**Product**
A DC motor module board: a small motor with its own driver, which a learner plugs into a controller to spin a fan.

**Who and why**
- Sold online by an electronics-kit brand to schools and beginners.
- It travels in a thin padded bag with the fan and lead loose beside it. Loose motors, snapped wires and wrongly wired boards come back as returns.
- Learners should see the motor from above.

**Targets**
- 12,000 a year.
- Factory cost under US$2.00, with fan and lead.
- At most 60 x 45 x 25 mm with the shaft, and 30 g without fan and lead.
- 5 V supply, 1.3 W when driving the fan at 0.6 mN·m.
- At least 9,000 rpm unloaded. Speed set by the controller; one direction is enough.

**Must fit**
- Four M3 cap screws on a 45 x 20 mm grid, on standoffs. It is also used loose on a desk.
- The brand's three-wire lead (signal, 5 V, ground) with a JST PHR-3 plug, 2.0 mm pitch, plugged in from above.
- Controller: 5 V rail good for 1 A; the signal pin gives only a few milliamps.
- A 2 g push-on fan for a 2.0 mm shaft, needing 6 mm of free shaft.

**Handling**
- Fan pushed on or pulled off with 15 N.
- Upward knock of 20 N on the shaft's end.
- Plug pushed home with 30 N.
- Hand pressing on top with 100 N.
- Fan blocked by a finger for 10 seconds without harm.
- Dry rooms, 5 to 40 °C.

**Making it**
Our shop does sheet metal, machining, printing, plastics moulding, electronics assembly and packing. Suppliers cover circuit boards, motors, connectors, fasteners, springs and castings.

---

**What a classroom does to it**

The fan itself is a light load. A 2 g fan running 0.2 mm out of true at 10,000 rpm shakes with under 0.5 N. Hands are the real load: 15 N along the shaft both ways, 20 N lifting its end, 100 N on top. None of that should reach the motor's electrical joints when the module is mounted, because a cracked joint is a return.

**A motor for this fan**

A small geared motor turns at hundreds of rpm, far short of 9,000. A tiny coreless motor has a shaft of about 1 mm, too thin for the fan's hub. The catalogue 130-size brushed motor has a 2.0 mm shaft and is made in huge numbers, which suits the cost target. I buy it whole, with terminals for a board.

It is rated 12,500 rpm and 1 A stalled at 6 V. At 5 V, through 6.1 ohm of winding, brushes and switch, it stalls at 5 / 6.1 = 0.82 A, inside the controller's 1 A. Unloaded it turns at about 10,170 rpm. I rate its stall torque at 2.8 mN·m, over four times the fan's 0.6. Driving the fan it draws about 0.25 A, or 1.25 W.

The shaft stands 9.5 mm out of the can, and 7.8 mm of that is clear of the can's nose. The 20 N knock acts 8.3 mm from the bush and bends the 2 mm shaft to 20 x 8.3 / 0.785 = 211 MPa, which hardened 420 steel takes, as it yields at about 345 even when soft.

**Fitting it between four screws**

Standing upright, the motor and shaft need 25 + 9.5 mm above a 1.6 mm board, 36 mm against a limit of 25. Lying along the board with its front at the board's end, so that the fan clears it, the 20.1 mm can runs into the screw heads, which leave only 14.5 mm between the two at each end. So the motor lies across the board, with its front flush with the long edge.

The board is 52 x 27 mm, the screw grid plus 3.5 mm all round. The socket stands at one end and the driver parts, which the program does not draw, at the other. With the shaft, the module measures 52 x 37.5 x 21.3 mm.

**Holding a motor that varies**

A cable tie would hold the motor down but leave the 15 N push to friction. A folded steel clip could stop it, but would put bare metal over the tracks. A moulded bracket insulates, locates and clamps in one piece, and 12,000 a year pays for its tool.

I allow 0.2 mm of scatter in the motor's size. A close pocket would grip one motor and rattle on the next. The pocket is therefore 20.2 x 15.3 mm, which clears the nominal motor, and only eight V-shaped crush ribs touch it:

Two ribs under the roof stand 0.15 mm into the upper flat. Four on the side walls do the same on each side and lean 6 degrees, so they centre the can and wedge it down onto the board. Two on the rear walls lean 2 degrees and push the motor forward.

The forward stop is the board itself. A block under the motor's end cap hangs in a notch and bears on the notch's end. The fan's 15 N pull presses there on 7.4 x 1.6 mm, or 1.3 MPa. The push goes into the rear ribs and on to the bracket's fasteners.

**Two push rivets**

Screws with nuts need access from both sides. Nylon push rivets go in from above and cost little. The 2 mm feet and 1.6 mm board make 3.6 mm, inside the rivet's grip of 3 to 4 mm. The rivets sit 15.2 mm from the middle, because at 15.0 their 6 mm heads would touch the drafted wall. The feet end 19.6 mm out, 0.15 mm short of a 5.5 mm screw head.

If the 20 N knock tips the bracket about its rear edge, the rivets share 20 x 36.5 / 17 = 43 N, about 21 N each. The clamp alone pulls each with an estimated 14 N. Both need a pull test.

**A bracket that leaves a plain two-plate mould**

Printing would tie up machines for thousands of hours a year. At an assumed 30 s a shot, one cavity makes the year's brackets in 100 hours. ABS is cheap, tough enough and stays in size indoors.

To stay in budget, the tool has no slides, so everything must open along one vertical pull. The pocket is open below and in front. The rear wall has a 10.2 mm notch for the motor's 10 mm boss, open from feet to roof. Square walls get 0.5 degrees of draft. Where steel meets steel, at the mouth and across the notch, the parting line leans 5 degrees so that the faces close without rubbing.

Two roof windows of 20.2 x 5.1 mm show the motor. They leave two bars 7.45 mm wide and 1.4 mm thick. With 50 N spread over each and no middle support, a bar would see 35 to 52 MPa, depending on how firmly the walls hold its ends. That is too near ABS's yield of about 40. The roof ribs sit mid-span, halve the span and bring it to about 13 MPa, plus some 17 from the ribs' own preload, at an estimated 8 N a bar: about 30 in all.

**The board as switch and floor**

The signal pin cannot feed a motor, so a low-side MOSFET does. A full bridge would add reverse, which nobody asked for. A resistor holds the MOSFET off when the signal is missing, and a diode carries the motor's freewheel current. The keyed socket stops the plug going in reversed.

The board is two-layer FR4. Its notch has 1 mm corners, as a 2 mm router leaves them. The motor's terminals drop straight into plated slots of 0.8 x 2.8 mm, so there are no wires to snap. The only cable is the customer's lead.

On standoffs, 100 N at mid-board gives at most 100 x 45 / 4 = 1,125 N·mm. On the 20 mm left beside the notch that is 132 MPa. Even doubled at the notch's corners, it stays below FR4's bending strength of about 345.

A blocked motor takes 5 x 0.82 = 4.1 W. Copper and core together hold about 2.5 J/K, so they warm by some 1.6 K a second on average. I considered a resettable fuse. One that carries the running current trips for sure only at about 0.7 A, and a winding 50 K warmer already draws less than that. I leave it out.

**Two skids for the desk**

Laid bare on a desk, the board would rest on the rivet tails and the motor's live terminals, 1.9 mm below it. A metal bench could short them, and a 100 N hand at the bracket's middle would put 100 x 3.5 / 12 / 2 = 15 N on each terminal. The socket lies outside the rivet tails, so the plug's push would tip the board onto the pin tails.

So the board stands on two ABS skids, 3 mm thick, which keep the terminals 1.1 mm and the pin tails 1.2 mm off the desk. Each runs across the board's full width and sends a tongue out between the standoffs to the board's end, with a slot for the pins. The plug presses 23.5 mm from the middle, and the skid reaches 26. Under the hand the board spans 23 mm between the skids. With FR4 at 20 GPa it sags at most 100 x 23³ / (48 x 20,000 x 6.8) = 0.19 mm, so the terminals stay clear.

Each skid has two six-sided pegs, 2.2 mm across the corners, for 2 mm holes in the board. Only the corners crush, as the bracket's ribs do. One shape fits both ends, needs no slides and is moulded beside the bracket in the same shot. The skids leave room for standoffs up to 7 mm across, which must be more than 3 mm tall.

**Assembly from above**

Reflow the chip parts, then fit and solder the socket. Lower the motor, with its block in the notch and terminals in their slots. Press the bracket down and push in the rivet sleeves, then their pins. Only then solder the terminals, so they set free of strain, and press on the skids while the board is upside down. Run a speed ramp and pack. A failed module is replaced whole.

**Check against the brief**

Size is met at 52 x 37.5 x 21.3 mm, within 60 x 45 x 25. Mass is estimated at 28 g of the 30: motor 19, board and socket 4, bracket and rivets 3.5, skids 1.5. Driver parts and cut-out come on top, so a full module has to be weighed. Speed (10,170 rpm for 9,000) and torque (2.8 mN·m for 0.6) are met on catalogue figures. Power (1.25 W for 1.3) is too close to call until the current is measured. The screw grid, plug and free shaft (7.8 mm for 6) are met. So is the rail current: a stall draws about 0.87 A of the 1 A with the winding at 5 °C. The controller sets the speed by PWM on the signal pin, which feeds only the MOSFET's gate and its pull-down; their resistors must still be sized for its few milliamps. Dry rooms up to 40 °C suit these materials: ABS, the first to soften, does so near 90 °C. Shipping in the bag is to be tested. The motor is visible from above.

The fan's 15 N is met at the notch (1.3 MPa, where nylon yields at about 40); the motor's folded can tabs, which carry the pull to its end cap, and the rear ribs are to be tested. The plug's 30 N, between standoffs 20 mm apart, bends the 6.4 mm board strip to about 62 MPa of FR4's 345 through a pin hole: met on standoffs. Loose on a desk, a skid bears the board on both sides of the pins, only 7 mm apart, so it bends less: met there too. The 20 N knock awaits the rivet test. The 10 s block warms copper and core by 16 K on average, but one coil takes two thirds of the winding's heat: its peak has to be worked out and tested.

The 100 N hand is to be tested. Mounted, the sums hold. Loose on a desk they hold too: the skids take the load, and the terminals stay off the desk.

Cost is not worked out, and has to be before release, against US$2.00 with fan and lead. The catalogue motor, slide-free mould, push rivets and single transistor serve it.

Two weak spots stay open. A motor 0.2 mm under size leaves the roof ribs, so only the side wedges hold it down; those ribs must stand more than 0.2 mm into the flat, which loads the roof bars more, so their stress has to be worked out again. The shaft is 12 mm above the desk, so a fan over 24 mm across needs standoffs or a table edge. The brand has yet to give the fan's diameter; the height limit lets the skids grow by 3.7 mm, enough for a 31 mm fan, but that adds about 1.8 g, nearly all that the mass limit has left.

A third I do not accept, and it counts as missed. Nothing stops a motor left blocked, and it overheats within a minute or two. The driver needs a cut-out that switches the MOSFET off when a stall lasts, even with a hot winding; it adds to the cost.

A plain current limit will not do. Blocked at half speed setting, with its winding 100 K warmer, the motor draws about 2.5 / 8.4 = 0.3 A, hardly more than the 0.25 A that drives the fan. How the driver tells the two apart, with which parts and at what cost, has to be worked out.

The model that follows has no cut-out, and I will not release it until it has one.

design.py (build123d, millimetres) builds the pieces and their assembly, and ends with product, the parts list, where each made piece names the folder of its shop programs. Its other words: bodies: what moves as one, the first standing still; joins: how the copies of a body hold; joints: a tree, each at 0 in the pose drawn; flexible: thin and springy; cables: drawn only; order: each copy with the way it comes from, and how far; show: about six seconds of the product at work; set: formed after fitting; yearly: how many are made in a year; spec: the ratings, loads, sizes and flows of such a product; drives: what moves each axis; tools: tool points with their payload.

FILE: design.py
"""130 DC motor module: a brushed motor under a moulded bracket, on its own PWM driver board."""

import math

from build123d import *


PRESS = 0.02  # interference of the press fits inside the bought parts

# Board
BOARD_L, BOARD_W, BOARD_T, BOARD_R = 52, 27, 1.6, 3.5
MOUNT_X, MOUNT_Y, MOUNT_D = 45, 20, 3.1  # for M3 screws or standoffs
RING_VIAS, RING_VIA_D, RING_VIA_R = 8, 0.5, 2.3
NOTCH_W = 10.2  # in the board and in the bracket's rear wall
NOTCH_R = 1  # the notch's end is the motor's forward stop: the cap's terminal block bears on it
SLOT_W, SLOT_L = 0.8, 2.8  # plated slots; until soldered, the motor's terminals float 0.2 to each side and 0.35 lengthwise

# Bracket
SPAN = 39.2
FOOT_T = 2
TOWER_W, ROOF_T = 23.8, 1.4  # width at the roof
POCKET_W, POCKET_H, REAR_PLAY = 20.2, 15.3, 0.1  # at the ceiling; it clears a 130 motor frame, 20.1 x 15.1 x 25, which only the ribs touch
WINDOW_L, WINDOW_Y = 5.1, 3.5
RIB_ANGLE, RIB_DEPTH = 60, 1.2  # V crush ribs; the depth is from the crest to a root sunk in the wall
CRUSH = 0.15  # the ribs are drawn as moulded, so far into the can: 0.3 across its width, against 0.2 of scatter
RIB_YS, ROOF_RIB_L = (-2.8, 9.6), 6  # a roof rib and two side ribs under each bar
SIDE_RIB_LEAN = 6  # a self-locking wedge, which centres the can and presses it onto the board
REAR_RIB_X, REAR_RIB_LEAN = 6.5, 2  # they meet the cap at the shaft's height and stand 0.2 into it at its top
FOOT_X = 15
RIVET_X = 15.2  # 0.2 outside the row of holes, so that the head clears the drafted wall
RIVET_Y, SPARE_Y, RIVET_HOLE = 3.5, -6.5, 3.1
SMALL_PITCH, SMALL_HOLE = 10, 2
EDGE_R = 0.2
POCKET_R, LEAD_IN, HOLE_LEAD_IN = 0.4, 0.5, 0.3
DRAFT = 0.5  # the square walls lean so much for the mould
SHUT_OFF = 5  # lean of the parting line at the pocket's mouth and in the rear notch, where steel shuts on steel

# Skids, which keep the live joints off a desk
SKID_T, SKID_W, SKID_GAP = 3, 7.5, 3.5  # the gap is from a mounting hole's middle, for standoffs up to 7 across
SKID_SLOT_W, RIVET_ROOM = 7, 5  # round the socket's pins and the rivets' tails
PEG_D, PEG_L, PEG_HOLE = 2.2, 1.4, 2  # six-sided pegs, of which only the corners crush

# Nylon push rivet 3 x 5.5, for a hole of 3.1 and a grip of 3 to 4
RIVET_HEAD_D, RIVET_CROWN_D, RIVET_HEAD_H, RIVET_FLANGE_T = 6, 3, 1.1, 0.5
RIVET_D, RIVET_L, RIVET_PIN_D = 3, 5.5, 1.6
RIVET_SPREAD_D, RIVET_LAND, RIVET_TIP_D, RIVET_SLIT, RIVET_SLIT_L = 3.8, 0.5, 2.6, 0.5, 4.5  # legs as spread by the pin

# Socket JST B3B-PH-K-S, for a PHR-3 plug
SOCKET_X = -24
SOCKET_L, SOCKET_W, SOCKET_H, SOCKET_WALL, SOCKET_FLOOR = 7.9, 4.5, 6, 0.5, 1.8
SOCKET_ROW = 1.7  # pin row from the keyed wall
SOCKET_LEAD_IN = 0.2
SOCKET_KEY_W, SOCKET_NOTCH_W, SOCKET_NOTCH_H = 3, 1.1, 1.6
SOCKET_VENT_W, SOCKET_VENT_H, SOCKET_VENT_PITCH = 0.8, 1.3, 5.6
PINS, PIN_PITCH, PIN_W, PIN_TOP = 3, 2, 0.5, 5.4
PIN_TAIL, PIN_HOLE = 3.4, 0.75

# Motor, outside. Its pieces share one frame: z along the shaft, 0 at the can's front, +y up.
MOTOR_D, MOTOR_FLATS, MOTOR_L = 20.1, 15.1, 25
CAN_L, CAN_T, CAN_CORNER_R, CAN_NOSE_R = 20, 0.5, 1.2, 1
NOSE_D, NOSE_H, NOSE_HOLE = 6.2, 1.7, 3.6
STOP_W, STOP_STRIP, STOP_L, STOP_R, STOP_DROP, STOP_SHEAR = 8.6, 4.4, 7, 1.5, 0.8, 0.05
LIP_L, LIP_DROP, LIP_PITCH = 3.4, 0.8, 7
TAB_W, TAB_L, TAB_FOLD = 3, 2.5, 1.4
CAP_CORNER_R, CAP_EDGE_R = 2.5, 1.5
BOSS_D, BOSS_FLAT, BOSS_H, BOSS_R, BOSS_HOLE = 10, 3.4, 2.3, 0.8, 2.2
BLOCK_H = 2.5
BLOCK_W = 9.4
SHAFT_D, SHAFT_L, SHAFT_OUT, SHAFT_CHAMFER = 2, 37.5, 9.5, 0.2

MAGNET_L, MAGNET_CHAMFER, AIR_GAP = 12, 0.3, 0.4
SPRING_WIRE, SPRING_LEG, SPRING_PRELOAD = 0.6, 12.5, 0.1
FRONT_BUSH_L, REAR_BUSH_D, REAR_BUSH_L, BUSH_PROUD, BUSH_PLAY, BUSH_CHAMFER = 1.7, 4.5, 2.4, 0.15, 0.04, 0.15
SPIGOT_L, CAP_WALL, CAP_BACK, CAP_ROOM_W, CAP_SHELF_Y = 1.5, 1.3, 1, 15, -4.3
FINGER_ARC = 20
TERMINAL_X, TERMINAL_Z, TERMINAL_W, TERMINAL_T, TERMINAL_OUT = 6.35, -22, 2, 0.4, 3.5
TERMINAL_FOOT_Y, TERMINAL_BEND_R, TERMINAL_EYE = -5.4, 0.5, 0.8
ARM_X, ARM_T, ARM_W, ARM_TIP_Y, ARM_BEND_R = 3, 0.1, 1.6, 1.2, 0.3
PIP_X, PIP_D, PIP_HEAD_D, PIP_HEAD_H = 4.5, 0.6, 0.9, 0.15
BRUSH_W, BRUSH_STUB, BRUSH_STUB_L = 1.4, 0.8, 0.3

POLES, ROTOR_D, CORE_Z = 3, 13, -9
LAMINATIONS, LAMINATION_T = 18, 0.5
HUB_D, TOOTH_W, SHOE_T, SHOE_ARC = 4.2, 1.8, 0.9, 98
LINER_T, CHEEK_T, GUARD_T, GUARD_ARC = 0.2, 0.4, 0.6, 50
COIL_BUILD, COIL_WIRE = 1.9, 0.12  # 190 turns a pole: 5.8 ohm between the brushes
COIL_ROWS = [(2.35, 1.3), (3.2, COIL_BUILD), (4.4, COIL_BUILD), (5.1, 0.5)]  # radius, depth of wire
COMMUTATOR_D, COMMUTATOR_END, SEGMENT_T, SEGMENT_ARC = 3.5, -23.2, 0.2, 112
FLANGE_D, FLANGE_Z, FLANGE_T, NECK_D, COMMUTATOR_RING_T = 5.4, -17.2, 1, 3.6, 0.6
TAG_W, TAG_R, TAG_ANGLE = 0.8, 4.2, 30
SPACER_D, WASHER_D, WASHER_T, FRONT_PLAY = 3, 4.2, 0.5, 0.1

# Worked out
GRIP = FOOT_T + BOARD_T
CAP_L = MOTOR_L - CAN_L
BOARD_Z = SKID_T  # it stands on its skids, clear of the rivets' tails and the motor's terminals
BOARD_TOP = BOARD_Z + BOARD_T
AXIS_Z = BOARD_TOP + MOTOR_FLATS / 2
MOTOR_Y = BOARD_W / 2
MOTOR_BACK = MOTOR_Y - MOTOR_L
NOTCH_END = MOTOR_Y - CAN_L
TERMINAL_Y = MOTOR_Y + TERMINAL_Z
TOWER_H = POCKET_H + ROOF_T
POCKET_BACK = MOTOR_BACK - REAR_PLAY
LEAN = math.tan(math.radians(DRAFT))
SHUT_LEAN = math.tan(math.radians(SHUT_OFF))
FLARE = SHUT_LEAN * POCKET_H  # the parting line runs out so far from the ceiling to the board
CORE_L = LAMINATIONS * LAMINATION_T
CHEEK_Z = CORE_L / 2 + CHEEK_T  # the insulators' outer faces, from the core's middle
ARM_SEAT_Y = TERMINAL_FOOT_Y + TERMINAL_T / 2
MAGNET_HALF_ARC = math.atan2(MOTOR_FLATS / 2 - CAN_T - STOP_DROP, STOP_W / 2)  # out to the tip of the can's stop
SPRING_Y = CAN_T + (SPRING_WIRE - MOTOR_FLATS) / 2
POLE_ANGLES = [k * 360 / POLES for k in range(POLES)]
PIN_YS = [(k - (PINS - 1) / 2) * PIN_PITCH for k in range(PINS)]
UP = (Align.CENTER, Align.CENTER, Align.MIN)
DOWN = (Align.CENTER, Align.CENTER, Align.MAX)
OUTWARD = (Align.MIN, Align.CENTER)


def make_board():
    with BuildPart() as board:
        with BuildSketch() as outline:
            RectangleRounded(BOARD_L, BOARD_W, BOARD_R)
            with Locations((0, NOTCH_END)):
                RectangleRounded(NOTCH_W, BOARD_W, NOTCH_R, align=(Align.CENTER, Align.MAX), mode=Mode.SUBTRACT)
            with GridLocations(MOUNT_X, MOUNT_Y, 2, 2):
                Circle(MOUNT_D / 2, mode=Mode.SUBTRACT)
                with PolarLocations(RING_VIA_R, RING_VIAS, 180 / RING_VIAS):
                    Circle(RING_VIA_D / 2, mode=Mode.SUBTRACT)
            with Locations((-RIVET_X, RIVET_Y), (RIVET_X, RIVET_Y)):
                Circle(RIVET_HOLE / 2, mode=Mode.SUBTRACT)
            with GridLocations(2 * RIVET_X, MOUNT_Y, 2, 2):
                Circle(PEG_HOLE / 2, mode=Mode.SUBTRACT)
            with Locations(*[(SOCKET_X, y) for y in PIN_YS]):
                Circle(PIN_HOLE / 2, mode=Mode.SUBTRACT)
            with Locations((-TERMINAL_X, TERMINAL_Y), (TERMINAL_X, TERMINAL_Y)):
                SlotOverall(SLOT_L, SLOT_W, rotation=90, mode=Mode.SUBTRACT)
        extrude(outline.sketch, BOARD_T)
    return board.part


def bracket_skin():
    """Feet and tower as one drafted solid."""
    with BuildPart() as skin:
        with BuildSketch():
            Rectangle(SPAN, BOARD_W)
        extrude(amount=FOOT_T, taper=DRAFT)
        with BuildSketch():
            Rectangle(TOWER_W + 2 * LEAN * TOWER_H, BOARD_W)
        extrude(amount=TOWER_H, taper=DRAFT)
        fillet(skin.edges().group_by(Axis.Z)[-1], EDGE_R)
    return skin.part


def bracket_holes():
    """The eight holes in the feet; the rivets' two have a lead-in."""
    with BuildPart() as holes:
        for x, rivet_x in ((-FOOT_X, -RIVET_X), (FOOT_X, RIVET_X)):
            with Locations((rivet_x, RIVET_Y), (x, SPARE_Y)):
                Cylinder(RIVET_HOLE / 2, FOOT_T, align=UP)
            with Locations((x, RIVET_Y - SMALL_PITCH / 2), (x, RIVET_Y + SMALL_PITCH / 2)):
                Cylinder(SMALL_HOLE / 2, FOOT_T, align=UP)
            with Locations((rivet_x, RIVET_Y, FOOT_T)):
                Cone(RIVET_HOLE / 2, RIVET_HOLE / 2 + HOLE_LEAD_IN, HOLE_LEAD_IN, align=DOWN)
    return holes.part


def crush_rib(length):
    """A V rib with its crest on the z axis and its root toward +x."""
    half = RIB_DEPTH * math.tan(math.radians(RIB_ANGLE / 2))
    with BuildPart() as rib:
        with BuildSketch():
            Polygon((0, 0), (RIB_DEPTH, -half), (RIB_DEPTH, half), align=None)
        extrude(amount=length / 2, both=True)
    return rib.part


def bracket_ribs():
    """Eight ribs that clamp the motor. Those on the walls lean, and so run out below as their own lead-in."""
    axis = MOTOR_FLATS / 2
    with BuildPart() as ribs:
        for y in RIB_YS:
            # On the can's upper flat; the roof's bar is the spring behind it
            with Locations(Location((0, y, MOTOR_FLATS - CRUSH), (90, 0, 90))):
                add(crush_rib(ROOF_RIB_L))
            # On the can's two round sides, just above the shaft
            with Locations((0, y, axis)), PolarLocations(0, 2), Locations(Rot(0, -SIDE_RIB_LEAN, 0) * Pos(MOTOR_D / 2 - CRUSH, 0, 0)):
                add(crush_rib(TOWER_H))
        # Behind the cap, which they push forward against the end of the board's notch
        with Locations(*[Location((x, MOTOR_BACK, axis), (-REAR_RIB_LEAN, 0, -90)) for x in (-REAR_RIB_X, REAR_RIB_X)]):
            add(crush_rib(TOWER_H))
    return ribs.part


def make_bracket():
    spread = LEAN * POCKET_H  # each inside face opens so much from the ceiling to the board
    windows = [(0, WINDOW_Y), (0, POCKET_BACK + WINDOW_L / 2)]
    with BuildPart() as bracket:
        add(bracket_skin())
        # Motor pocket, open below and in front, with its ribs
        with BuildPart(mode=Mode.SUBTRACT) as pocket:
            with BuildSketch():
                with Locations((0, POCKET_BACK - spread)):
                    Rectangle(POCKET_W + 2 * spread, BOARD_W + LEAD_IN, align=(Align.CENTER, Align.MIN))
            extrude(amount=POCKET_H, taper=DRAFT)
            fillet(pocket.edges().group_by(Axis.Z)[-1].filter_by(Axis.Y), POCKET_R)
            with BuildSketch():
                with Locations(*windows):
                    Rectangle(POCKET_W + 2 * spread, WINDOW_L + 2 * spread)
            extrude(amount=POCKET_H, taper=DRAFT)
            add(bracket_ribs(), mode=Mode.SUBTRACT)
        # Two windows in the roof
        with BuildSketch(Plane.XY.offset(TOWER_H)):
            with Locations(*windows):
                Rectangle(POCKET_W + 2 * LEAN * ROOF_T, WINDOW_L + 2 * LEAN * ROOF_T)
        extrude(amount=-ROOF_T, taper=DRAFT, mode=Mode.SUBTRACT)
        # Notch for the motor's rear boss; the parting line slants down its sides, which are drafted away from it
        waist, reach = NOTCH_W / 2, WINDOW_L / 2
        with BuildSketch():
            with Locations((0, POCKET_BACK - FLARE)):
                flank = [(waist + reach * LEAN / SHUT_LEAN, -reach), (waist, 0), (waist + reach * LEAN / SHUT_LEAN, reach)]
                Polygon(*flank, *[(-x, -y) for x, y in flank], align=None)
        extrude(amount=math.hypot(1, SHUT_LEAN) * TOWER_H, dir=(0, SHUT_LEAN, 1), mode=Mode.SUBTRACT)
        # Lead-in along the pocket's lower edges
        mouth = bracket.edges().group_by(Axis.Z)[0]
        chamfer([e for e in mouth if NOTCH_W / 2 + LEAD_IN < abs(e.center().X) < TOWER_W / 2 and abs(e.center().Y) < BOARD_W / 2 - LEAD_IN], LEAD_IN)
        # The side walls' front ends are bevelled out to the parting line
        for side in (-1, 1):
            with BuildSketch():
                with Locations((side * POCKET_W / 2, BOARD_W / 2)):
                    Polygon((0, 0), (0, -FLARE), (side * FLARE, 0), align=None)
            extrude(amount=math.hypot(FLARE, spread, POCKET_H), dir=(-side * FLARE, -spread, POCKET_H), mode=Mode.SUBTRACT)
        add(bracket_holes(), mode=Mode.SUBTRACT)
    return bracket.part


def make_skid():
    """Origin at the middle of the board's underside. Drawn upside down at the +x end; it fits either end."""
    middle = MOUNT_X / 2 - SKID_GAP - SKID_W / 2
    with BuildPart() as skid:
        # A bar across the board, and a tongue out between the standoffs
        with BuildSketch():
            with Locations((middle, 0)):
                Rectangle(SKID_W, BOARD_W)
        extrude(amount=SKID_T, taper=DRAFT)
        with BuildSketch():
            with Locations((middle, 0)):
                Rectangle(BOARD_L / 2 - middle, MOUNT_Y - 2 * SKID_GAP, align=OUTWARD)
        extrude(amount=SKID_T, taper=DRAFT)
        # Room for the socket's pins and, at either end, for the rivet's tail
        with BuildSketch(Plane.XY.offset(SKID_T)):
            with Locations((MOUNT_X / 2, 0)):
                Rectangle(BOARD_L, SKID_SLOT_W, align=OUTWARD)
        extrude(amount=-SKID_T, taper=DRAFT, mode=Mode.SUBTRACT)
        with Locations((RIVET_X, -RIVET_Y), (RIVET_X, RIVET_Y)):
            Cylinder(RIVET_ROOM / 2, SKID_T, align=UP, mode=Mode.SUBTRACT)
        # Pegs into the board
        with BuildSketch():
            with Locations((RIVET_X, -MOUNT_Y / 2), (RIVET_X, MOUNT_Y / 2)):
                RegularPolygon(PEG_D / 2, 6)
        extrude(amount=-PEG_L)
        chamfer(skid.edges().group_by(Axis.Z)[0], HOLE_LEAD_IN)
    return skid.part


def make_rivet_sleeve():
    """Origin under the flange. Four legs, which the pin has spread behind the board."""
    with BuildPart() as sleeve:
        with BuildSketch(Plane.XZ):
            Polygon((RIVET_PIN_D / 2, RIVET_FLANGE_T), (RIVET_PIN_D / 2, -RIVET_L), (RIVET_TIP_D / 2, -RIVET_L),
                    (RIVET_SPREAD_D / 2, -GRIP - RIVET_LAND), (RIVET_SPREAD_D / 2, -GRIP), (RIVET_D / 2, -GRIP), (RIVET_D / 2, 0),
                    (RIVET_HEAD_D / 2, 0), (RIVET_HEAD_D / 2, RIVET_FLANGE_T), align=None)
        revolve(axis=Axis.Z)
        with Locations((0, 0, -RIVET_L)):
            Box(RIVET_SLIT, RIVET_HEAD_D, RIVET_SLIT_L, align=UP, mode=Mode.SUBTRACT)
            Box(RIVET_HEAD_D, RIVET_SLIT, RIVET_SLIT_L, align=UP, mode=Mode.SUBTRACT)
    return sleeve.part


def make_rivet_pin():
    """Origin under the domed head."""
    shank = (RIVET_PIN_D + PRESS) / 2
    with BuildPart() as pin:
        with BuildSketch(Plane.XZ):
            with BuildLine():
                Polyline((RIVET_CROWN_D / 2, RIVET_HEAD_H), (0, RIVET_HEAD_H), (0, -RIVET_L), (shank, -RIVET_L), (shank, 0), (RIVET_HEAD_D / 2, 0))
                TangentArc((RIVET_CROWN_D / 2, RIVET_HEAD_H), (RIVET_HEAD_D / 2, 0), tangent=(1, 0))
            make_face()
        revolve(axis=Axis.Z)
        chamfer(pin.edges().filter_by(GeomType.CIRCLE).sort_by(Axis.Z)[0], HOLE_LEAD_IN)
    return pin.part


def make_socket_housing():
    """Origin on the board, at the middle pin; the keyed wall faces -x."""
    with BuildPart() as housing:
        with Locations((SOCKET_W / 2 - SOCKET_ROW, 0, 0)):
            Box(SOCKET_W, SOCKET_L, SOCKET_H, align=UP)
            fillet(housing.edges().filter_by(Axis.Z), EDGE_R)
            with Locations((0, 0, SOCKET_FLOOR)):
                Box(SOCKET_W - 2 * SOCKET_WALL, SOCKET_L - 2 * SOCKET_WALL, SOCKET_H, align=UP, mode=Mode.SUBTRACT)
        chamfer(housing.faces().sort_by(Axis.Z)[-1].inner_wires()[0].edges(), SOCKET_LEAD_IN)
        with Locations((-SOCKET_ROW, 0, SOCKET_FLOOR)):
            Box(SOCKET_ROW, SOCKET_KEY_W, SOCKET_H, align=UP, mode=Mode.SUBTRACT)
        with Locations((0, 0, SOCKET_H)):
            Box(SOCKET_NOTCH_W, SOCKET_L, SOCKET_NOTCH_H, align=DOWN, mode=Mode.SUBTRACT)
        with Locations((-SOCKET_ROW, 0, 0)), GridLocations(0, SOCKET_VENT_PITCH, 1, 2):
            Box(SOCKET_ROW, SOCKET_VENT_W, SOCKET_VENT_H, align=UP, mode=Mode.SUBTRACT)
        with GridLocations(0, PIN_PITCH, 1, PINS):
            Box(PIN_W - PRESS, PIN_W - PRESS, SOCKET_FLOOR, align=UP, mode=Mode.SUBTRACT)
    return housing.part


def make_socket_pin():
    with BuildPart() as pin:
        with Locations((0, 0, -PIN_TAIL)):
            Box(PIN_W, PIN_W, PIN_TAIL + PIN_TOP, align=UP)
        chamfer(pin.edges().filter_by(Axis.Z, reverse=True), PIN_W / 4)
    return pin.part


def motor_section(inset, corner):
    """The 130 frame's round with two flats, so far inside its skin."""
    with BuildSketch() as section:
        Circle(MOTOR_D / 2 - inset)
        Rectangle(2 * MOTOR_D, MOTOR_FLATS - 2 * inset, mode=Mode.INTERSECT)
        fillet(section.vertices().filter_by(lambda v: abs(v.Y) > 1), corner)
    return section.sketch


def sector(inner, outer, arc, middle=0):
    """Part of a ring, arc degrees wide, about the direction middle."""
    with BuildSketch() as face:
        with BuildLine():
            inside = CenterArc((0, 0), inner, middle - arc / 2, arc)
            outside = CenterArc((0, 0), outer, middle - arc / 2, arc)
            Line(inside @ 0, outside @ 0)
            Line(inside @ 1, outside @ 1)
        make_face()
    return face.sketch


def plain_ring(outer, bore, length, edge=0):
    """A plain bush or washer standing on z = 0."""
    with BuildPart() as ring:
        Cylinder(outer / 2, length, align=UP)
        Cylinder(bore / 2, length, align=UP, mode=Mode.SUBTRACT)
        if edge:
            chamfer(ring.edges().filter_by(GeomType.CIRCLE), edge)
    return ring.part


def make_motor_can():
    top = MOTOR_FLATS / 2
    over_core = Plane((0, top, CORE_Z), x_dir=(1, 0, 0), z_dir=(0, -1, 0))
    with BuildPart() as can:
        extrude(motor_section(0, CAN_CORNER_R), CAN_L + TAB_L, dir=(0, 0, -1))
        fillet(can.edges().group_by(Axis.Z)[-1], CAN_NOSE_R)
        Cylinder(NOSE_D / 2, NOSE_H, align=UP)
        fillet(can.edges().group_by(Axis.Z)[-1], CAN_T)
        with BuildPart(mode=Mode.SUBTRACT) as room:
            extrude(Pos(0, 0, -CAN_T) * motor_section(CAN_T, CAN_CORNER_R - CAN_T), MOTOR_L, dir=(0, 0, -1))
            fillet(room.edges().group_by(Axis.Z)[-1], CAN_NOSE_R - CAN_T)
            with Locations((0, 0, -CAN_T)):
                Cylinder(NOSE_D / 2 - CAN_T, FRONT_BUSH_L, align=UP)
            Cylinder(NOSE_HOLE / 2, NOSE_H, align=UP)
        # The rim is trimmed to leave two tabs, which are folded into the end cap
        with Locations((0, 0, -CAN_L)), GridLocations(0, MOTOR_FLATS + TAB_W, 1, 2):
            Box(2 * MOTOR_D, MOTOR_FLATS, TAB_L, align=DOWN, mode=Mode.SUBTRACT)
        with Locations((0, 0, -CAN_L - TAB_L)), GridLocations(MOTOR_D - TAB_FOLD - CAN_T / 2, 0, 2, 1):
            Box(TAB_FOLD - CAN_T / 2, TAB_W, CAN_T, align=UP)
        # Two wings, lanced and pressed in, stop the magnets
        with BuildSketch(over_core):
            RectangleRounded(STOP_W + 2 * STOP_SHEAR, STOP_L + 2 * STOP_SHEAR, STOP_R)
            Rectangle(STOP_STRIP, 2 * STOP_L, mode=Mode.SUBTRACT)
        extrude(amount=CAN_T, mode=Mode.SUBTRACT)
        with BuildPart():
            ridge = [(-STOP_W / 2, top - STOP_DROP), (-STOP_STRIP / 2, top), (STOP_STRIP / 2, top), (STOP_W / 2, top - STOP_DROP)]
            with BuildSketch(Plane.XY.offset(CORE_Z)):
                Polygon(*[(x, y - CAN_T) for x, y in ridge], *ridge[::-1], align=None)
            extrude(amount=STOP_L / 2, both=True)
            with BuildSketch(over_core):
                RectangleRounded(STOP_W, STOP_L, STOP_R)
            extrude(amount=STOP_DROP + CAN_T, mode=Mode.INTERSECT)
        # Two lips, lanced and folded in, stop them in front
        with Locations((0, top, CORE_Z + MAGNET_L / 2)), GridLocations(LIP_PITCH, 0, 2, 1):
            Box(LIP_L, CAN_T + LIP_DROP, CAN_T, align=(Align.CENTER, Align.MAX, Align.MIN))
            with Locations((0, 0, CAN_T)):
                Box(LIP_L, CAN_T, LIP_DROP, align=(Align.CENTER, Align.MAX, Align.MIN), mode=Mode.SUBTRACT)
    return can.part


def make_magnet():
    """Origin on the shaft, in the magnet's middle."""
    with BuildPart() as magnet:
        with BuildSketch():
            add(motor_section(CAN_T, CAN_CORNER_R - CAN_T))
            add(sector(ROTOR_D / 2 + AIR_GAP, MOTOR_D, 2 * math.degrees(MAGNET_HALF_ARC)), mode=Mode.INTERSECT)
        extrude(amount=MAGNET_L / 2, both=True)
        bore = magnet.edges().filter_by(GeomType.CIRCLE).filter_by(lambda e: abs(e.radius - ROTOR_D / 2 - AIR_GAP) < 0.01)
        chamfer(bore, MAGNET_CHAMFER)
    return magnet.part


def make_magnet_spring():
    """A wire U on the can's lower flat; its legs wedge under the magnets' edges and push them up against the stops. Origin where the bow starts."""
    half = -SPRING_Y / math.tan(MAGNET_HALF_ARC) - SPRING_WIRE / 2 / math.sin(MAGNET_HALF_ARC) + SPRING_PRELOAD
    with BuildPart() as spring:
        with BuildLine(Plane.XZ) as path:
            Line((-half, SPRING_LEG), (-half, 0))
            ThreePointArc((-half, 0), (0, -half), (half, 0))
            Line((half, 0), (half, SPRING_LEG))
        with BuildSketch(Plane((-half, 0, SPRING_LEG))):
            Circle(SPRING_WIRE / 2)
        sweep(path=path.line)
    return spring.part


def make_front_bush():
    return plain_ring(NOSE_D - 2 * CAN_T + PRESS, SHAFT_D + BUSH_PLAY, FRONT_BUSH_L, BUSH_CHAMFER)


def make_rear_bush():
    return plain_ring(REAR_BUSH_D + PRESS, SHAFT_D + BUSH_PLAY, REAR_BUSH_L, BUSH_CHAMFER)


def strip_section(corners, radius, thickness):
    """The edge view of a strip bent through these corners."""
    with BuildSketch() as section:
        with BuildLine():
            FilletPolyline(*corners, radius=radius)
        trace(line_width=thickness)
    return section.sketch


def terminal_section():
    return strip_section([(TERMINAL_X, -MOTOR_FLATS / 2 - TERMINAL_OUT), (TERMINAL_X, TERMINAL_FOOT_Y), (ARM_X, TERMINAL_FOOT_Y)], TERMINAL_BEND_R, TERMINAL_T)


def arm_section():
    root = ARM_SEAT_Y + ARM_T / 2
    return strip_section([(TERMINAL_X - TERMINAL_BEND_R, root), (ARM_X, root), (ARM_X, ARM_TIP_Y)], ARM_BEND_R, ARM_T)


def make_end_cap():
    floor = -MOTOR_L + CAP_BACK
    with BuildPart() as cap:
        extrude(Pos(0, 0, -CAN_L) * motor_section(0, CAP_CORNER_R), CAP_L, dir=(0, 0, -1))
        fillet(cap.edges().group_by(Axis.Z)[0], CAP_EDGE_R)
        # Rear boss
        with BuildSketch(Plane.XY.offset(-MOTOR_L)) as boss:
            Circle(BOSS_D / 2)
            with Locations((0, BOSS_FLAT)):
                Rectangle(BOSS_D, BOSS_D, align=(Align.CENTER, Align.MIN), mode=Mode.SUBTRACT)
            fillet(boss.vertices().group_by(Axis.Y)[-1], CAP_EDGE_R)
        extrude(amount=-BOSS_H)
        fillet(cap.edges().group_by(Axis.Z)[0], BOSS_R)
        # Spigot into the can
        extrude(Pos(0, 0, -CAN_L) * motor_section(CAN_T, CAP_CORNER_R - CAN_T), SPIGOT_L, dir=(0, 0, 1))
        chamfer(cap.edges().group_by(Axis.Z)[-1], HOLE_LEAD_IN)
        # Two fingers keep the magnets forward
        with BuildSketch(Plane.XY.offset(-CAN_L)):
            with PolarLocations(0, 2):
                add(sector(CAP_ROOM_W / 2 + CAN_T, MOTOR_D / 2 - 2 * CAN_T, FINGER_ARC))
        extrude(amount=CAN_L + CORE_Z - MAGNET_L / 2)
        # Terminal block, which hangs in the board's notch
        with BuildSketch(Plane.XZ.offset(MOTOR_FLATS / 2 - CAP_EDGE_R)):
            with Locations((0, -CAN_L - CAP_L / 2)):
                RectangleRounded(BLOCK_W, CAP_L, NOTCH_R)
        extrude(amount=CAP_EDGE_R + BLOCK_H)
        chamfer(cap.edges().group_by(Axis.Y)[0], HOLE_LEAD_IN)
        # Brush room, over a shelf that holds the terminals
        with BuildSketch(Plane.XY.offset(floor)):
            add(motor_section(CAP_WALL, CAP_CORNER_R - CAP_WALL))
            with Locations((0, CAP_SHELF_Y)):
                Rectangle(CAP_ROOM_W, MOTOR_FLATS, align=(Align.CENTER, Align.MIN), mode=Mode.INTERSECT)
            Rectangle(2 * (ARM_X + 2 * BRUSH_STUB_L), TERMINAL_T - 2 * TERMINAL_FOOT_Y)
        extrude(amount=MOTOR_L, mode=Mode.SUBTRACT)
        with BuildSketch(Plane.XY.offset(TERMINAL_Z - TERMINAL_W / 2)):
            add([terminal_section(), arm_section()])
            with Locations((PIP_X, ARM_SEAT_Y)):
                Rectangle(PIP_HEAD_D, 2 * (ARM_T + PIP_HEAD_H))
            mirror(about=Plane.YZ)
        extrude(amount=MOTOR_L, mode=Mode.SUBTRACT)
        # Bush seat and shaft hole
        with Locations((0, 0, floor)):
            Cylinder(REAR_BUSH_D / 2, REAR_BUSH_L - BUSH_PROUD, align=DOWN, mode=Mode.SUBTRACT)
            Cylinder(BOSS_HOLE / 2, CAP_BACK + BOSS_H, align=DOWN, mode=Mode.SUBTRACT)
        # Grooves and ledges for the can's tabs
        with Locations((0, 0, -CAN_L)), GridLocations(MOTOR_D, 0, 2, 1):
            Box(3 * CAN_T, TAB_W, TAB_L, align=DOWN, mode=Mode.SUBTRACT)
        with Locations((0, 0, -CAN_L - TAB_L + CAN_T)), GridLocations(MOTOR_D, 0, 2, 1):
            Box(2 * TAB_FOLD, TAB_W, CAP_L, align=DOWN, mode=Mode.SUBTRACT)
    return cap.part


def make_terminal():
    """Origin on the shaft, in the plane of the brushes; so too for the arm and the brush."""
    with BuildPart() as terminal:
        extrude(terminal_section(), TERMINAL_W / 2, both=True)
        chamfer(terminal.edges().filter_by(Axis.X).group_by(Axis.Y)[0], LEAD_IN)
        with Locations((TERMINAL_X, TERMINAL_W / 2 - MOTOR_FLATS / 2 - TERMINAL_OUT, 0)):
            Cylinder(TERMINAL_EYE / 2, 2 * TERMINAL_T, rotation=(0, 90, 0), mode=Mode.SUBTRACT)
        # A pip, pushed up from the foot and staked over the arm
        with Locations(Plane((PIP_X, ARM_SEAT_Y, 0), z_dir=(0, 1, 0))):
            Cylinder(PIP_D / 2, ARM_T, align=UP)
            with Locations((0, 0, ARM_T)):
                Cylinder(PIP_HEAD_D / 2, PIP_HEAD_H, align=UP)
    return terminal.part


def make_brush_arm():
    """As fitted: the commutator holds the leaf 0.5 back from its free place, for about 0.2 N at the brush."""
    with BuildPart() as arm:
        extrude(arm_section(), ARM_W / 2, both=True)
        with Locations(Plane((PIP_X, ARM_SEAT_Y, 0), z_dir=(0, 1, 0))):
            Cylinder(PIP_D / 2, ARM_T, align=UP, mode=Mode.SUBTRACT)
        with Locations((ARM_X, 0, 0)):
            Box(2 * ARM_T, BRUSH_STUB - PRESS, BRUSH_STUB - PRESS, mode=Mode.SUBTRACT)
    return arm.part


def make_brush():
    with BuildPart() as brush:
        with BuildSketch():
            Rectangle(ARM_X - ARM_T / 2, BRUSH_W, align=OUTWARD)
            Circle(COMMUTATOR_D / 2, mode=Mode.SUBTRACT)
        extrude(amount=ARM_W / 2, both=True)
        with Locations((ARM_X - ARM_T / 2 + BRUSH_STUB_L / 2, 0, 0)):
            Box(BRUSH_STUB_L, BRUSH_STUB, BRUSH_STUB)
    return brush.part


def make_shaft():
    with BuildPart() as shaft:
        with Locations((0, 0, SHAFT_OUT)):
            Cylinder(SHAFT_D / 2, SHAFT_L, align=DOWN)
        chamfer(shaft.edges().filter_by(GeomType.CIRCLE), SHAFT_CHAMFER)
    return shaft.part


def core_section(lining, outer):
    """Hub, teeth and pole shoes out to the radius outer, grown into the slots by lining."""
    with BuildSketch() as section:
        Circle(HUB_D / 2 + lining)
        with PolarLocations(0, POLES):
            Rectangle(ROTOR_D / 2 - SHOE_T, TOOTH_W + 2 * lining, align=OUTWARD)
            add(sector(ROTOR_D / 2 - SHOE_T - lining, outer, SHOE_ARC))
    return section.sketch


def make_lamination():
    with BuildPart() as lamination:
        extrude(core_section(0, ROTOR_D / 2), LAMINATION_T)
        Cylinder((SHAFT_D - PRESS) / 2, LAMINATION_T, align=UP, mode=Mode.SUBTRACT)
    return lamination.part


def make_core_insulator():
    """Origin in the core's middle: slot liners, a cheek over the core's end, and guards round the coils' end turns."""
    inner = ROTOR_D / 2 - SHOE_T - LINER_T
    with BuildPart() as insulator:
        extrude(core_section(LINER_T, inner + GUARD_T), CHEEK_Z)
        extrude(core_section(0, ROTOR_D / 2), CORE_L / 2, mode=Mode.SUBTRACT)
        with BuildSketch(Plane.XY.offset(CHEEK_Z)):
            with PolarLocations(0, POLES):
                add(sector(inner, inner + GUARD_T, GUARD_ARC))
        extrude(amount=COIL_BUILD)
        Cylinder(SHAFT_D / 2, CHEEK_Z, align=UP, mode=Mode.SUBTRACT)
    return insulator.part


def make_coil():
    """The bundle of turns round the tooth along +x; origin in the core's middle."""
    wide, long = TOOTH_W + 2 * LINER_T, 2 * CHEEK_Z
    with BuildPart() as coil:
        for radius, depth in COIL_ROWS:
            with BuildSketch(Plane.YZ.offset(radius)):
                RectangleRounded(wide + 2 * depth, long + 2 * depth, depth)
        loft(ruled=True)
        Box(ROTOR_D, wide, long, mode=Mode.SUBTRACT)
    return coil.part


def make_commutator_sleeve():
    barrel = COMMUTATOR_D / 2 - SEGMENT_T
    with BuildPart() as carrier:
        with Locations((0, 0, FLANGE_Z)):
            Cylinder(NECK_D / 2, CORE_Z - CHEEK_Z - FLANGE_Z, align=UP)
            Cylinder(FLANGE_D / 2, FLANGE_T, align=UP)
        # A recess for each tag and each retaining tab
        with BuildSketch(Plane.XY.offset(FLANGE_Z)):
            with PolarLocations(0, 2 * POLES, TAG_ANGLE):
                Rectangle(TAG_R, TAG_W, align=OUTWARD)
        extrude(amount=SEGMENT_T, mode=Mode.SUBTRACT)
        with Locations((0, 0, COMMUTATOR_END)):
            Cylinder(barrel, FLANGE_Z + SEGMENT_T - COMMUTATOR_END, align=UP)
        Cylinder((SHAFT_D - PRESS) / 2, MOTOR_L, align=DOWN, mode=Mode.SUBTRACT)
    return carrier.part


def make_segment():
    """It spans the slot between two poles, so that the gaps line up with the poles."""
    barrel, middle = COMMUTATOR_D / 2 - SEGMENT_T, 180 / POLES
    with BuildPart() as segment:
        with BuildSketch(Plane.XY.offset(FLANGE_Z)):
            Rectangle(TAG_R, TAG_W, rotation=middle - TAG_ANGLE, align=OUTWARD)
            Rectangle(FLANGE_D / 2, TAG_W, rotation=middle + TAG_ANGLE, align=OUTWARD)
            Circle(barrel, mode=Mode.SUBTRACT)
        extrude(amount=SEGMENT_T)
        with BuildSketch(Plane.XY.offset(FLANGE_Z)):
            add(sector(barrel, COMMUTATOR_D / 2, SEGMENT_ARC, middle))
        extrude(amount=COMMUTATOR_END - FLANGE_Z)
    return segment.part


def make_commutator_ring():
    return plain_ring(FLANGE_D, COMMUTATOR_D - PRESS, COMMUTATOR_RING_T)


def make_spacer():
    return plain_ring(SPACER_D, SHAFT_D - PRESS, -CAN_T - FRONT_PLAY - WASHER_T - CORE_Z - CHEEK_Z)


def make_thrust_washer():
    return plain_ring(WASHER_D, SHAFT_D + BUSH_PLAY, WASHER_T)


MOTOR = Plane((0, MOTOR_Y, AXIS_Z), x_dir=(-1, 0, 0), z_dir=(0, 1, 0)).location


def on_rotor(radius, angle, z):
    return [round(v, 3) for v in (MOTOR * Pos(radius * math.cos(math.radians(angle)), radius * math.sin(math.radians(angle)), z)).position]


def coil_tail(pole, angles):
    """One end of a coil, led from its rear end turns round to a segment's tag."""
    radius, end_turns = (FLANGE_D / 2 + TAG_R) / 2, CORE_Z - CHEEK_Z - COIL_BUILD
    heights = [end_turns, *[(end_turns + FLANGE_Z + SEGMENT_T) / 2] * (len(angles) - 2), FLANGE_Z + SEGMENT_T]
    return {"d": COIL_WIRE, "finish": "copper", "through": [["rotor", on_rotor(radius, pole + a, z)] for a, z in zip(angles, heights)]}


if __name__ == "__main__":
    skid, rivet_sleeve, rivet_pin, socket_pin = make_skid(), make_rivet_sleeve(), make_rivet_pin(), make_socket_pin()
    magnet, terminal, brush_arm, brush = make_magnet(), make_terminal(), make_brush_arm(), make_brush()
    lamination, insulator, coil, segment, washer = make_lamination(), make_core_insulator(), make_coil(), make_segment(), make_thrust_washer()
    assembly = Compound(children=[
        Location((0, 0, BOARD_Z)) * make_board(),  # Board-1
        Location((0, 0, BOARD_TOP)) * make_bracket(),  # Bracket-1
        *[Location((0, 0, BOARD_Z), (180, 0, a)) * skid for a in (0, 180)],  # Skid
        *[Location((x, RIVET_Y, BOARD_TOP + FOOT_T)) * rivet_sleeve for x in (-RIVET_X, RIVET_X)],  # Rivet sleeve
        *[Location((x, RIVET_Y, BOARD_TOP + FOOT_T + RIVET_FLANGE_T)) * rivet_pin for x in (-RIVET_X, RIVET_X)],  # Rivet pin
        Location((SOCKET_X, 0, BOARD_TOP)) * make_socket_housing(),  # Socket housing-1
        *[Location((SOCKET_X, y, BOARD_TOP)) * socket_pin for y in PIN_YS],  # Socket pin
        MOTOR * make_motor_can(),  # Motor can-1
        *[MOTOR * Location((0, 0, CORE_Z), (0, 0, a)) * magnet for a in (0, 180)],  # Magnet
        MOTOR * Location((0, SPRING_Y, -CAN_NOSE_R - SPRING_LEG)) * make_magnet_spring(),  # Magnet spring-1
        MOTOR * Location((0, 0, -CAN_T)) * make_front_bush(),  # Front bush-1
        MOTOR * make_end_cap(),  # End cap-1
        MOTOR * Location((0, 0, CAP_BACK - MOTOR_L + BUSH_PROUD - REAR_BUSH_L)) * make_rear_bush(),  # Rear bush-1
        *[MOTOR * Location((0, 0, TERMINAL_Z), (0, a, 0)) * terminal for a in (0, 180)],  # Motor terminal
        *[MOTOR * Location((0, 0, TERMINAL_Z), (0, a, 0)) * brush_arm for a in (0, 180)],  # Brush arm
        *[MOTOR * Location((0, 0, TERMINAL_Z), (0, a, 0)) * brush for a in (0, 180)],  # Brush
        MOTOR * make_shaft(),  # Shaft-1
        *[MOTOR * Location((0, 0, CORE_Z - CORE_L / 2 + k * LAMINATION_T)) * lamination for k in range(LAMINATIONS)],  # Lamination
        *[MOTOR * Location((0, 0, CORE_Z), (a, 0, 0)) * insulator for a in (0, 180)],  # Core insulator
        *[MOTOR * Location((0, 0, CORE_Z), (0, 0, a)) * coil for a in POLE_ANGLES],  # Coil
        MOTOR * make_commutator_sleeve(),  # Commutator sleeve-1
        *[MOTOR * Location((0, 0, 0), (0, 0, a)) * segment for a in POLE_ANGLES],  # Segment
        MOTOR * Location((0, 0, FLANGE_Z - COMMUTATOR_RING_T)) * make_commutator_ring(),  # Commutator ring-1
        MOTOR * Location((0, 0, CORE_Z + CHEEK_Z)) * make_spacer(),  # Spacer-1
        *[MOTOR * Location((0, 0, z - WASHER_T)) * washer for z in (-CAN_T - FRONT_PLAY, COMMUTATOR_END)],  # Thrust washer
    ])


def copies(counts):
    return [f"{name}-{k + 1}" for name, count in counts.items() for k in range(count)]


MOTOR_UNIT = "brushed DC motor 130 with board terminals, 6 V, 12500 rpm, 1 A stalled"
SOCKET_UNIT = "JST B3B-PH-K-S socket, 3 pins, 2.0 pitch, 2 A"
RIVET_UNIT = "nylon push rivet 3 x 5.5, dome head 6, for a 3.1 hole"
ABOVE, BELOW, FRONT, REAR = [0, 0, 1], [0, 0, -1], [0, 1, 0], [0, -1, 0]
ROTOR = copies({"Shaft": 1, "Lamination": LAMINATIONS, "Core insulator": 2, "Coil": POLES, "Commutator sleeve": 1, "Segment": POLES,
                "Commutator ring": 1, "Spacer": 1, "Thrust washer": 2})

product = {
    "name": "130 DC motor module",
    "yearly": 12000,
    "pieces": {
        "Board": {"folder": "board", "material": "FR4", "finish": "black plastic"},  # black solder mask with gold pads
        "Bracket": {"folder": "bracket", "material": "ABS", "finish": "black plastic"},
        "Skid": {"folder": "skid", "material": "ABS", "finish": "black plastic"},
        "Rivet sleeve": {"bought": RIVET_UNIT, "material": "PA6", "finish": "black plastic", "grams": 0.04, "flexible": True},
        "Rivet pin": {"bought": RIVET_UNIT, "material": "PA6", "finish": "black plastic", "grams": 0.04},
        "Socket housing": {"bought": SOCKET_UNIT, "material": "PA6", "finish": "#eeece2 plastic", "grams": 0.11},
        "Socket pin": {"bought": SOCKET_UNIT, "material": "brass C260", "finish": "tin", "grams": 0.02},
        "Motor can": {"bought": MOTOR_UNIT, "material": "steel DC01", "finish": "zinc steel", "grams": 5.6, "set": True},
        "Magnet": {"bought": MOTOR_UNIT, "material": "ferrite", "finish": "dark grey paint", "grams": 2.2},
        "Magnet spring": {"bought": MOTOR_UNIT, "material": "spring steel", "finish": "steel", "grams": 0.07, "flexible": True},
        "Front bush": {"bought": MOTOR_UNIT, "material": "sintered bronze", "finish": "bronze", "grams": 0.2},
        "Rear bush": {"bought": MOTOR_UNIT, "material": "sintered bronze", "finish": "bronze", "grams": 0.2},
        "End cap": {"bought": MOTOR_UNIT, "material": "PA6", "finish": "#dcdcc4 plastic", "grams": 1.1},
        "Motor terminal": {"bought": MOTOR_UNIT, "material": "brass C260", "finish": "brass", "grams": 0.06, "set": True},
        "Brush arm": {"bought": MOTOR_UNIT, "material": "phosphor bronze", "finish": "bronze", "grams": 0.01, "flexible": True},
        "Brush": {"bought": MOTOR_UNIT, "material": "copper graphite", "finish": "dark grey paint", "grams": 0.01},
        "Shaft": {"bought": MOTOR_UNIT, "material": "stainless steel 420", "finish": "steel", "grams": 0.91},
        "Lamination": {"bought": MOTOR_UNIT, "material": "electrical steel M400-50A", "finish": "steel", "grams": 0.22},
        "Core insulator": {"bought": MOTOR_UNIT, "material": "PA6", "finish": "white plastic", "grams": 0.09},
        "Coil": {"bought": MOTOR_UNIT, "material": "copper", "finish": "copper", "grams": 0.57},
        "Commutator sleeve": {"bought": MOTOR_UNIT, "material": "PA6-GF30", "finish": "#b5402e plastic", "grams": 0.08},
        "Segment": {"bought": MOTOR_UNIT, "material": "copper", "finish": "copper", "grams": 0.04},
        "Commutator ring": {"bought": MOTOR_UNIT, "material": "phenolic laminate", "finish": "#7a4a28 plastic", "grams": 0.01},
        "Spacer": {"bought": MOTOR_UNIT, "material": "brass C360", "finish": "brass", "grams": 0.13},
        "Thrust washer": {"bought": MOTOR_UNIT, "material": "PA6", "finish": "white plastic", "grams": 0.01},
    },
    "bodies": {"frame": ["Board-1"], "rotor": ROTOR},
    # The motor is shut in by bracket, board and notch, and clamped by the ribs: about 16 N down and 23 N from each side, with 14 N on each rivet.
    # The fan's pull goes into the notch's end and its push into the rear ribs; the terminals carry only the current.
    "joins": [
        *[[pin, "Board-1", "solder"] for pin in copies({"Socket pin": PINS, "Motor terminal": 2})],
        *[[rivet, "Board-1", "snap"] for rivet in copies({"Rivet sleeve": 2})],  # legs spread behind the board by the pin
        *[[f"Rivet pin-{k}", f"Rivet sleeve-{k}", "press"] for k in (1, 2)],
        *[[skid, "Board-1", "press"] for skid in copies({"Skid": 2})],  # two pegs each
        *[[pin, "Socket housing-1", "press"] for pin in copies({"Socket pin": PINS})],
        # Inside the motor, as it is sold
        ["Front bush-1", "Motor can-1", "press"], ["Rear bush-1", "End cap-1", "press"],
        ["Motor can-1", "End cap-1", "stake"],  # two folded tabs
        *[[f"Motor terminal-{k}", f"Brush arm-{k}", "stake"] for k in (1, 2)],
        *[[f"Brush-{k}", f"Brush arm-{k}", "press"] for k in (1, 2)],
        *[[part, "Shaft-1", "press"] for part in copies({"Lamination": LAMINATIONS, "Commutator sleeve": 1, "Spacer": 1})],
    ],
    # The shaft is free both ways; the single transistor drives it one way only
    "joints": [{"name": "shaft", "type": "hinge", "on": "frame", "moves": "rotor", "at": [0, MOTOR_Y, AXIS_Z], "axis": [0, 1, 0]}],
    # At 5 V through 6.1 ohm: 10170 rpm unloaded, 0.6 mN m at 0.25 A, 2.8 mN m stalled
    "drives": [{"joint": "shaft", "by": ["Motor can-1", "Shaft-1"], "rated": 0.0006, "peak": 0.0028, "speed": 61000, "brake": False}],
    "tools": [{"on": "Shaft-1", "at": [0, MOTOR_Y + SHAFT_OUT, AXIS_Z], "payload_kg": 0.002}],  # the push-on fan, packed loose
    # Rail: 5 V from the controller, at socket J1 (1 signal, 2 plus, 3 ground); 0.1 A idle, 0.25 A running, 0.82 A stalled; J1 bears 2 A.
    # Motor: J1.2, track, terminal 1, arm, brush, segment, coils, segment, brush, arm, terminal 2, track, MOSFET Q1 (5.7 A), ground, J1.3.
    # Driver input: PWM on J1.1 through R1 to Q1's gate; R2 holds it off, D1 carries the freewheel current.
    # As on other modules of its kind, there is no brake, encoder, sensor, stop button or fuse, and no line tells the controller of a stall.
    # Q1, D1, J1 and the tracks bear the stall current; the winding (4.1 W) does so for half a minute.
    # The cut-out for a longer stall is still missing; without it, the user must free or unplug a blocked motor.
    # The only wires are the coils' six tails, in delta.
    "cables": [coil_tail(pole, angles) for pole in POLE_ANGLES for angles in ((10, 20, TAG_ANGLE), (-10, -25, -50, -75, TAG_ANGLE - 360 / POLES))],
    "order": [
        {"put": ["Board-1"]},
        {"put": copies({"Socket housing": 1, "Socket pin": PINS}), "from": ABOVE, "travel": 7},
        # The motor comes whole; these groups are its own maker's steps
        {"group": "core", "steps": [
            {"put": ["Shaft-1"]},
            *[{"put": [sheet], "from": FRONT, "travel": 25} for sheet in copies({"Lamination": LAMINATIONS})],  # pressed on as one stack
            {"put": ["Core insulator-1"], "from": FRONT, "travel": 32},
            {"put": ["Core insulator-2"], "from": REAR, "travel": 20},
            {"put": ["Commutator sleeve-1"], "from": REAR, "travel": 26},
            *[{"put": [bar], "from": REAR, "travel": 34} for bar in copies({"Segment": POLES})],
            {"put": ["Commutator ring-1"], "from": REAR, "travel": 43}]},
        {"group": "armature", "steps": [
            {"put": ["@core", *copies({"Coil": POLES})]},  # the coils are wound onto the core in place
            {"put": ["Spacer-1"], "from": FRONT, "travel": 36},
            {"put": ["Thrust washer-1"], "from": FRONT, "travel": 38}]},
        *[{"group": f"brush gear {k}", "steps": [
            {"put": [f"Motor terminal-{k}"]},
            {"put": [f"Brush arm-{k}"], "from": ABOVE, "travel": 5},
            {"put": [f"Brush-{k}"], "from": [way, 0, 0], "travel": 3}]} for k, way in ((1, 1), (2, -1))],
        {"group": "cap", "steps": [
            {"put": ["End cap-1"]},
            {"put": ["Rear bush-1"], "from": FRONT, "travel": 14},
            {"put": ["Thrust washer-2"], "from": FRONT, "travel": 14},
            {"put": ["@brush gear 1"], "from": FRONT, "travel": 10},
            {"put": ["@brush gear 2"], "from": FRONT, "travel": 10}]},
        {"group": "motor", "steps": [
            {"put": ["Motor can-1"]},
            {"put": ["Front bush-1"], "from": REAR, "travel": 26},
            {"put": ["Magnet-1", "Magnet-2"], "from": REAR, "travel": 22},
            {"put": ["Magnet spring-1"], "from": REAR, "travel": 22},
            {"put": ["@armature"], "from": REAR, "travel": 68},
            {"put": ["@cap"], "from": REAR, "travel": 128}]},
        # The bracket is pressed down over the motor: its ribs centre the can, clamp it on the board and push the cap's block against the notch's end.
        # The terminals are soldered from below once the rivets are in, so that they sit free of strain
        {"put": ["@motor"], "from": ABOVE, "travel": 28},
        {"put": ["Bracket-1"], "from": ABOVE, "travel": 56},
        {"put": copies({"Rivet sleeve": 2}), "from": ABOVE, "travel": 70},
        {"put": copies({"Rivet pin": 2}), "from": ABOVE, "travel": 78},
        {"put": copies({"Skid": 2}), "from": BELOW, "travel": 8},  # once the terminals are soldered
    ],
    "show": [{"light": True, "seconds": 0.5}, {"move": {"shaft": 360}, "seconds": 1.5, "steady": True},
             {"move": {"shaft": 2520}, "seconds": 2.5, "steady": True}, {"move": {"shaft": 2880}, "seconds": 1.5, "steady": True}],
    "spec": {"grams": 28, "volts": 5, "watts": 1.3, "size": [BOARD_L, None, None],
             "loads": [*[{"on": "Shaft-1", "newtons": 15, "way": way} for way in (REAR, FRONT)],  # the fan, pushed on and pulled off
                       {"on": "Shaft-1", "newtons": 20, "way": ABOVE, "at": [0, MOTOR_Y + SHAFT_OUT, AXIS_Z]},  # a knock on the fan
                       {"on": "Socket housing-1", "newtons": 30, "way": BELOW},  # the plug, pushed home
                       {"on": "Bracket-1", "newtons": 100, "way": BELOW}]},  # a hand on the roof, whose ribs pass it on to the can's flat
}
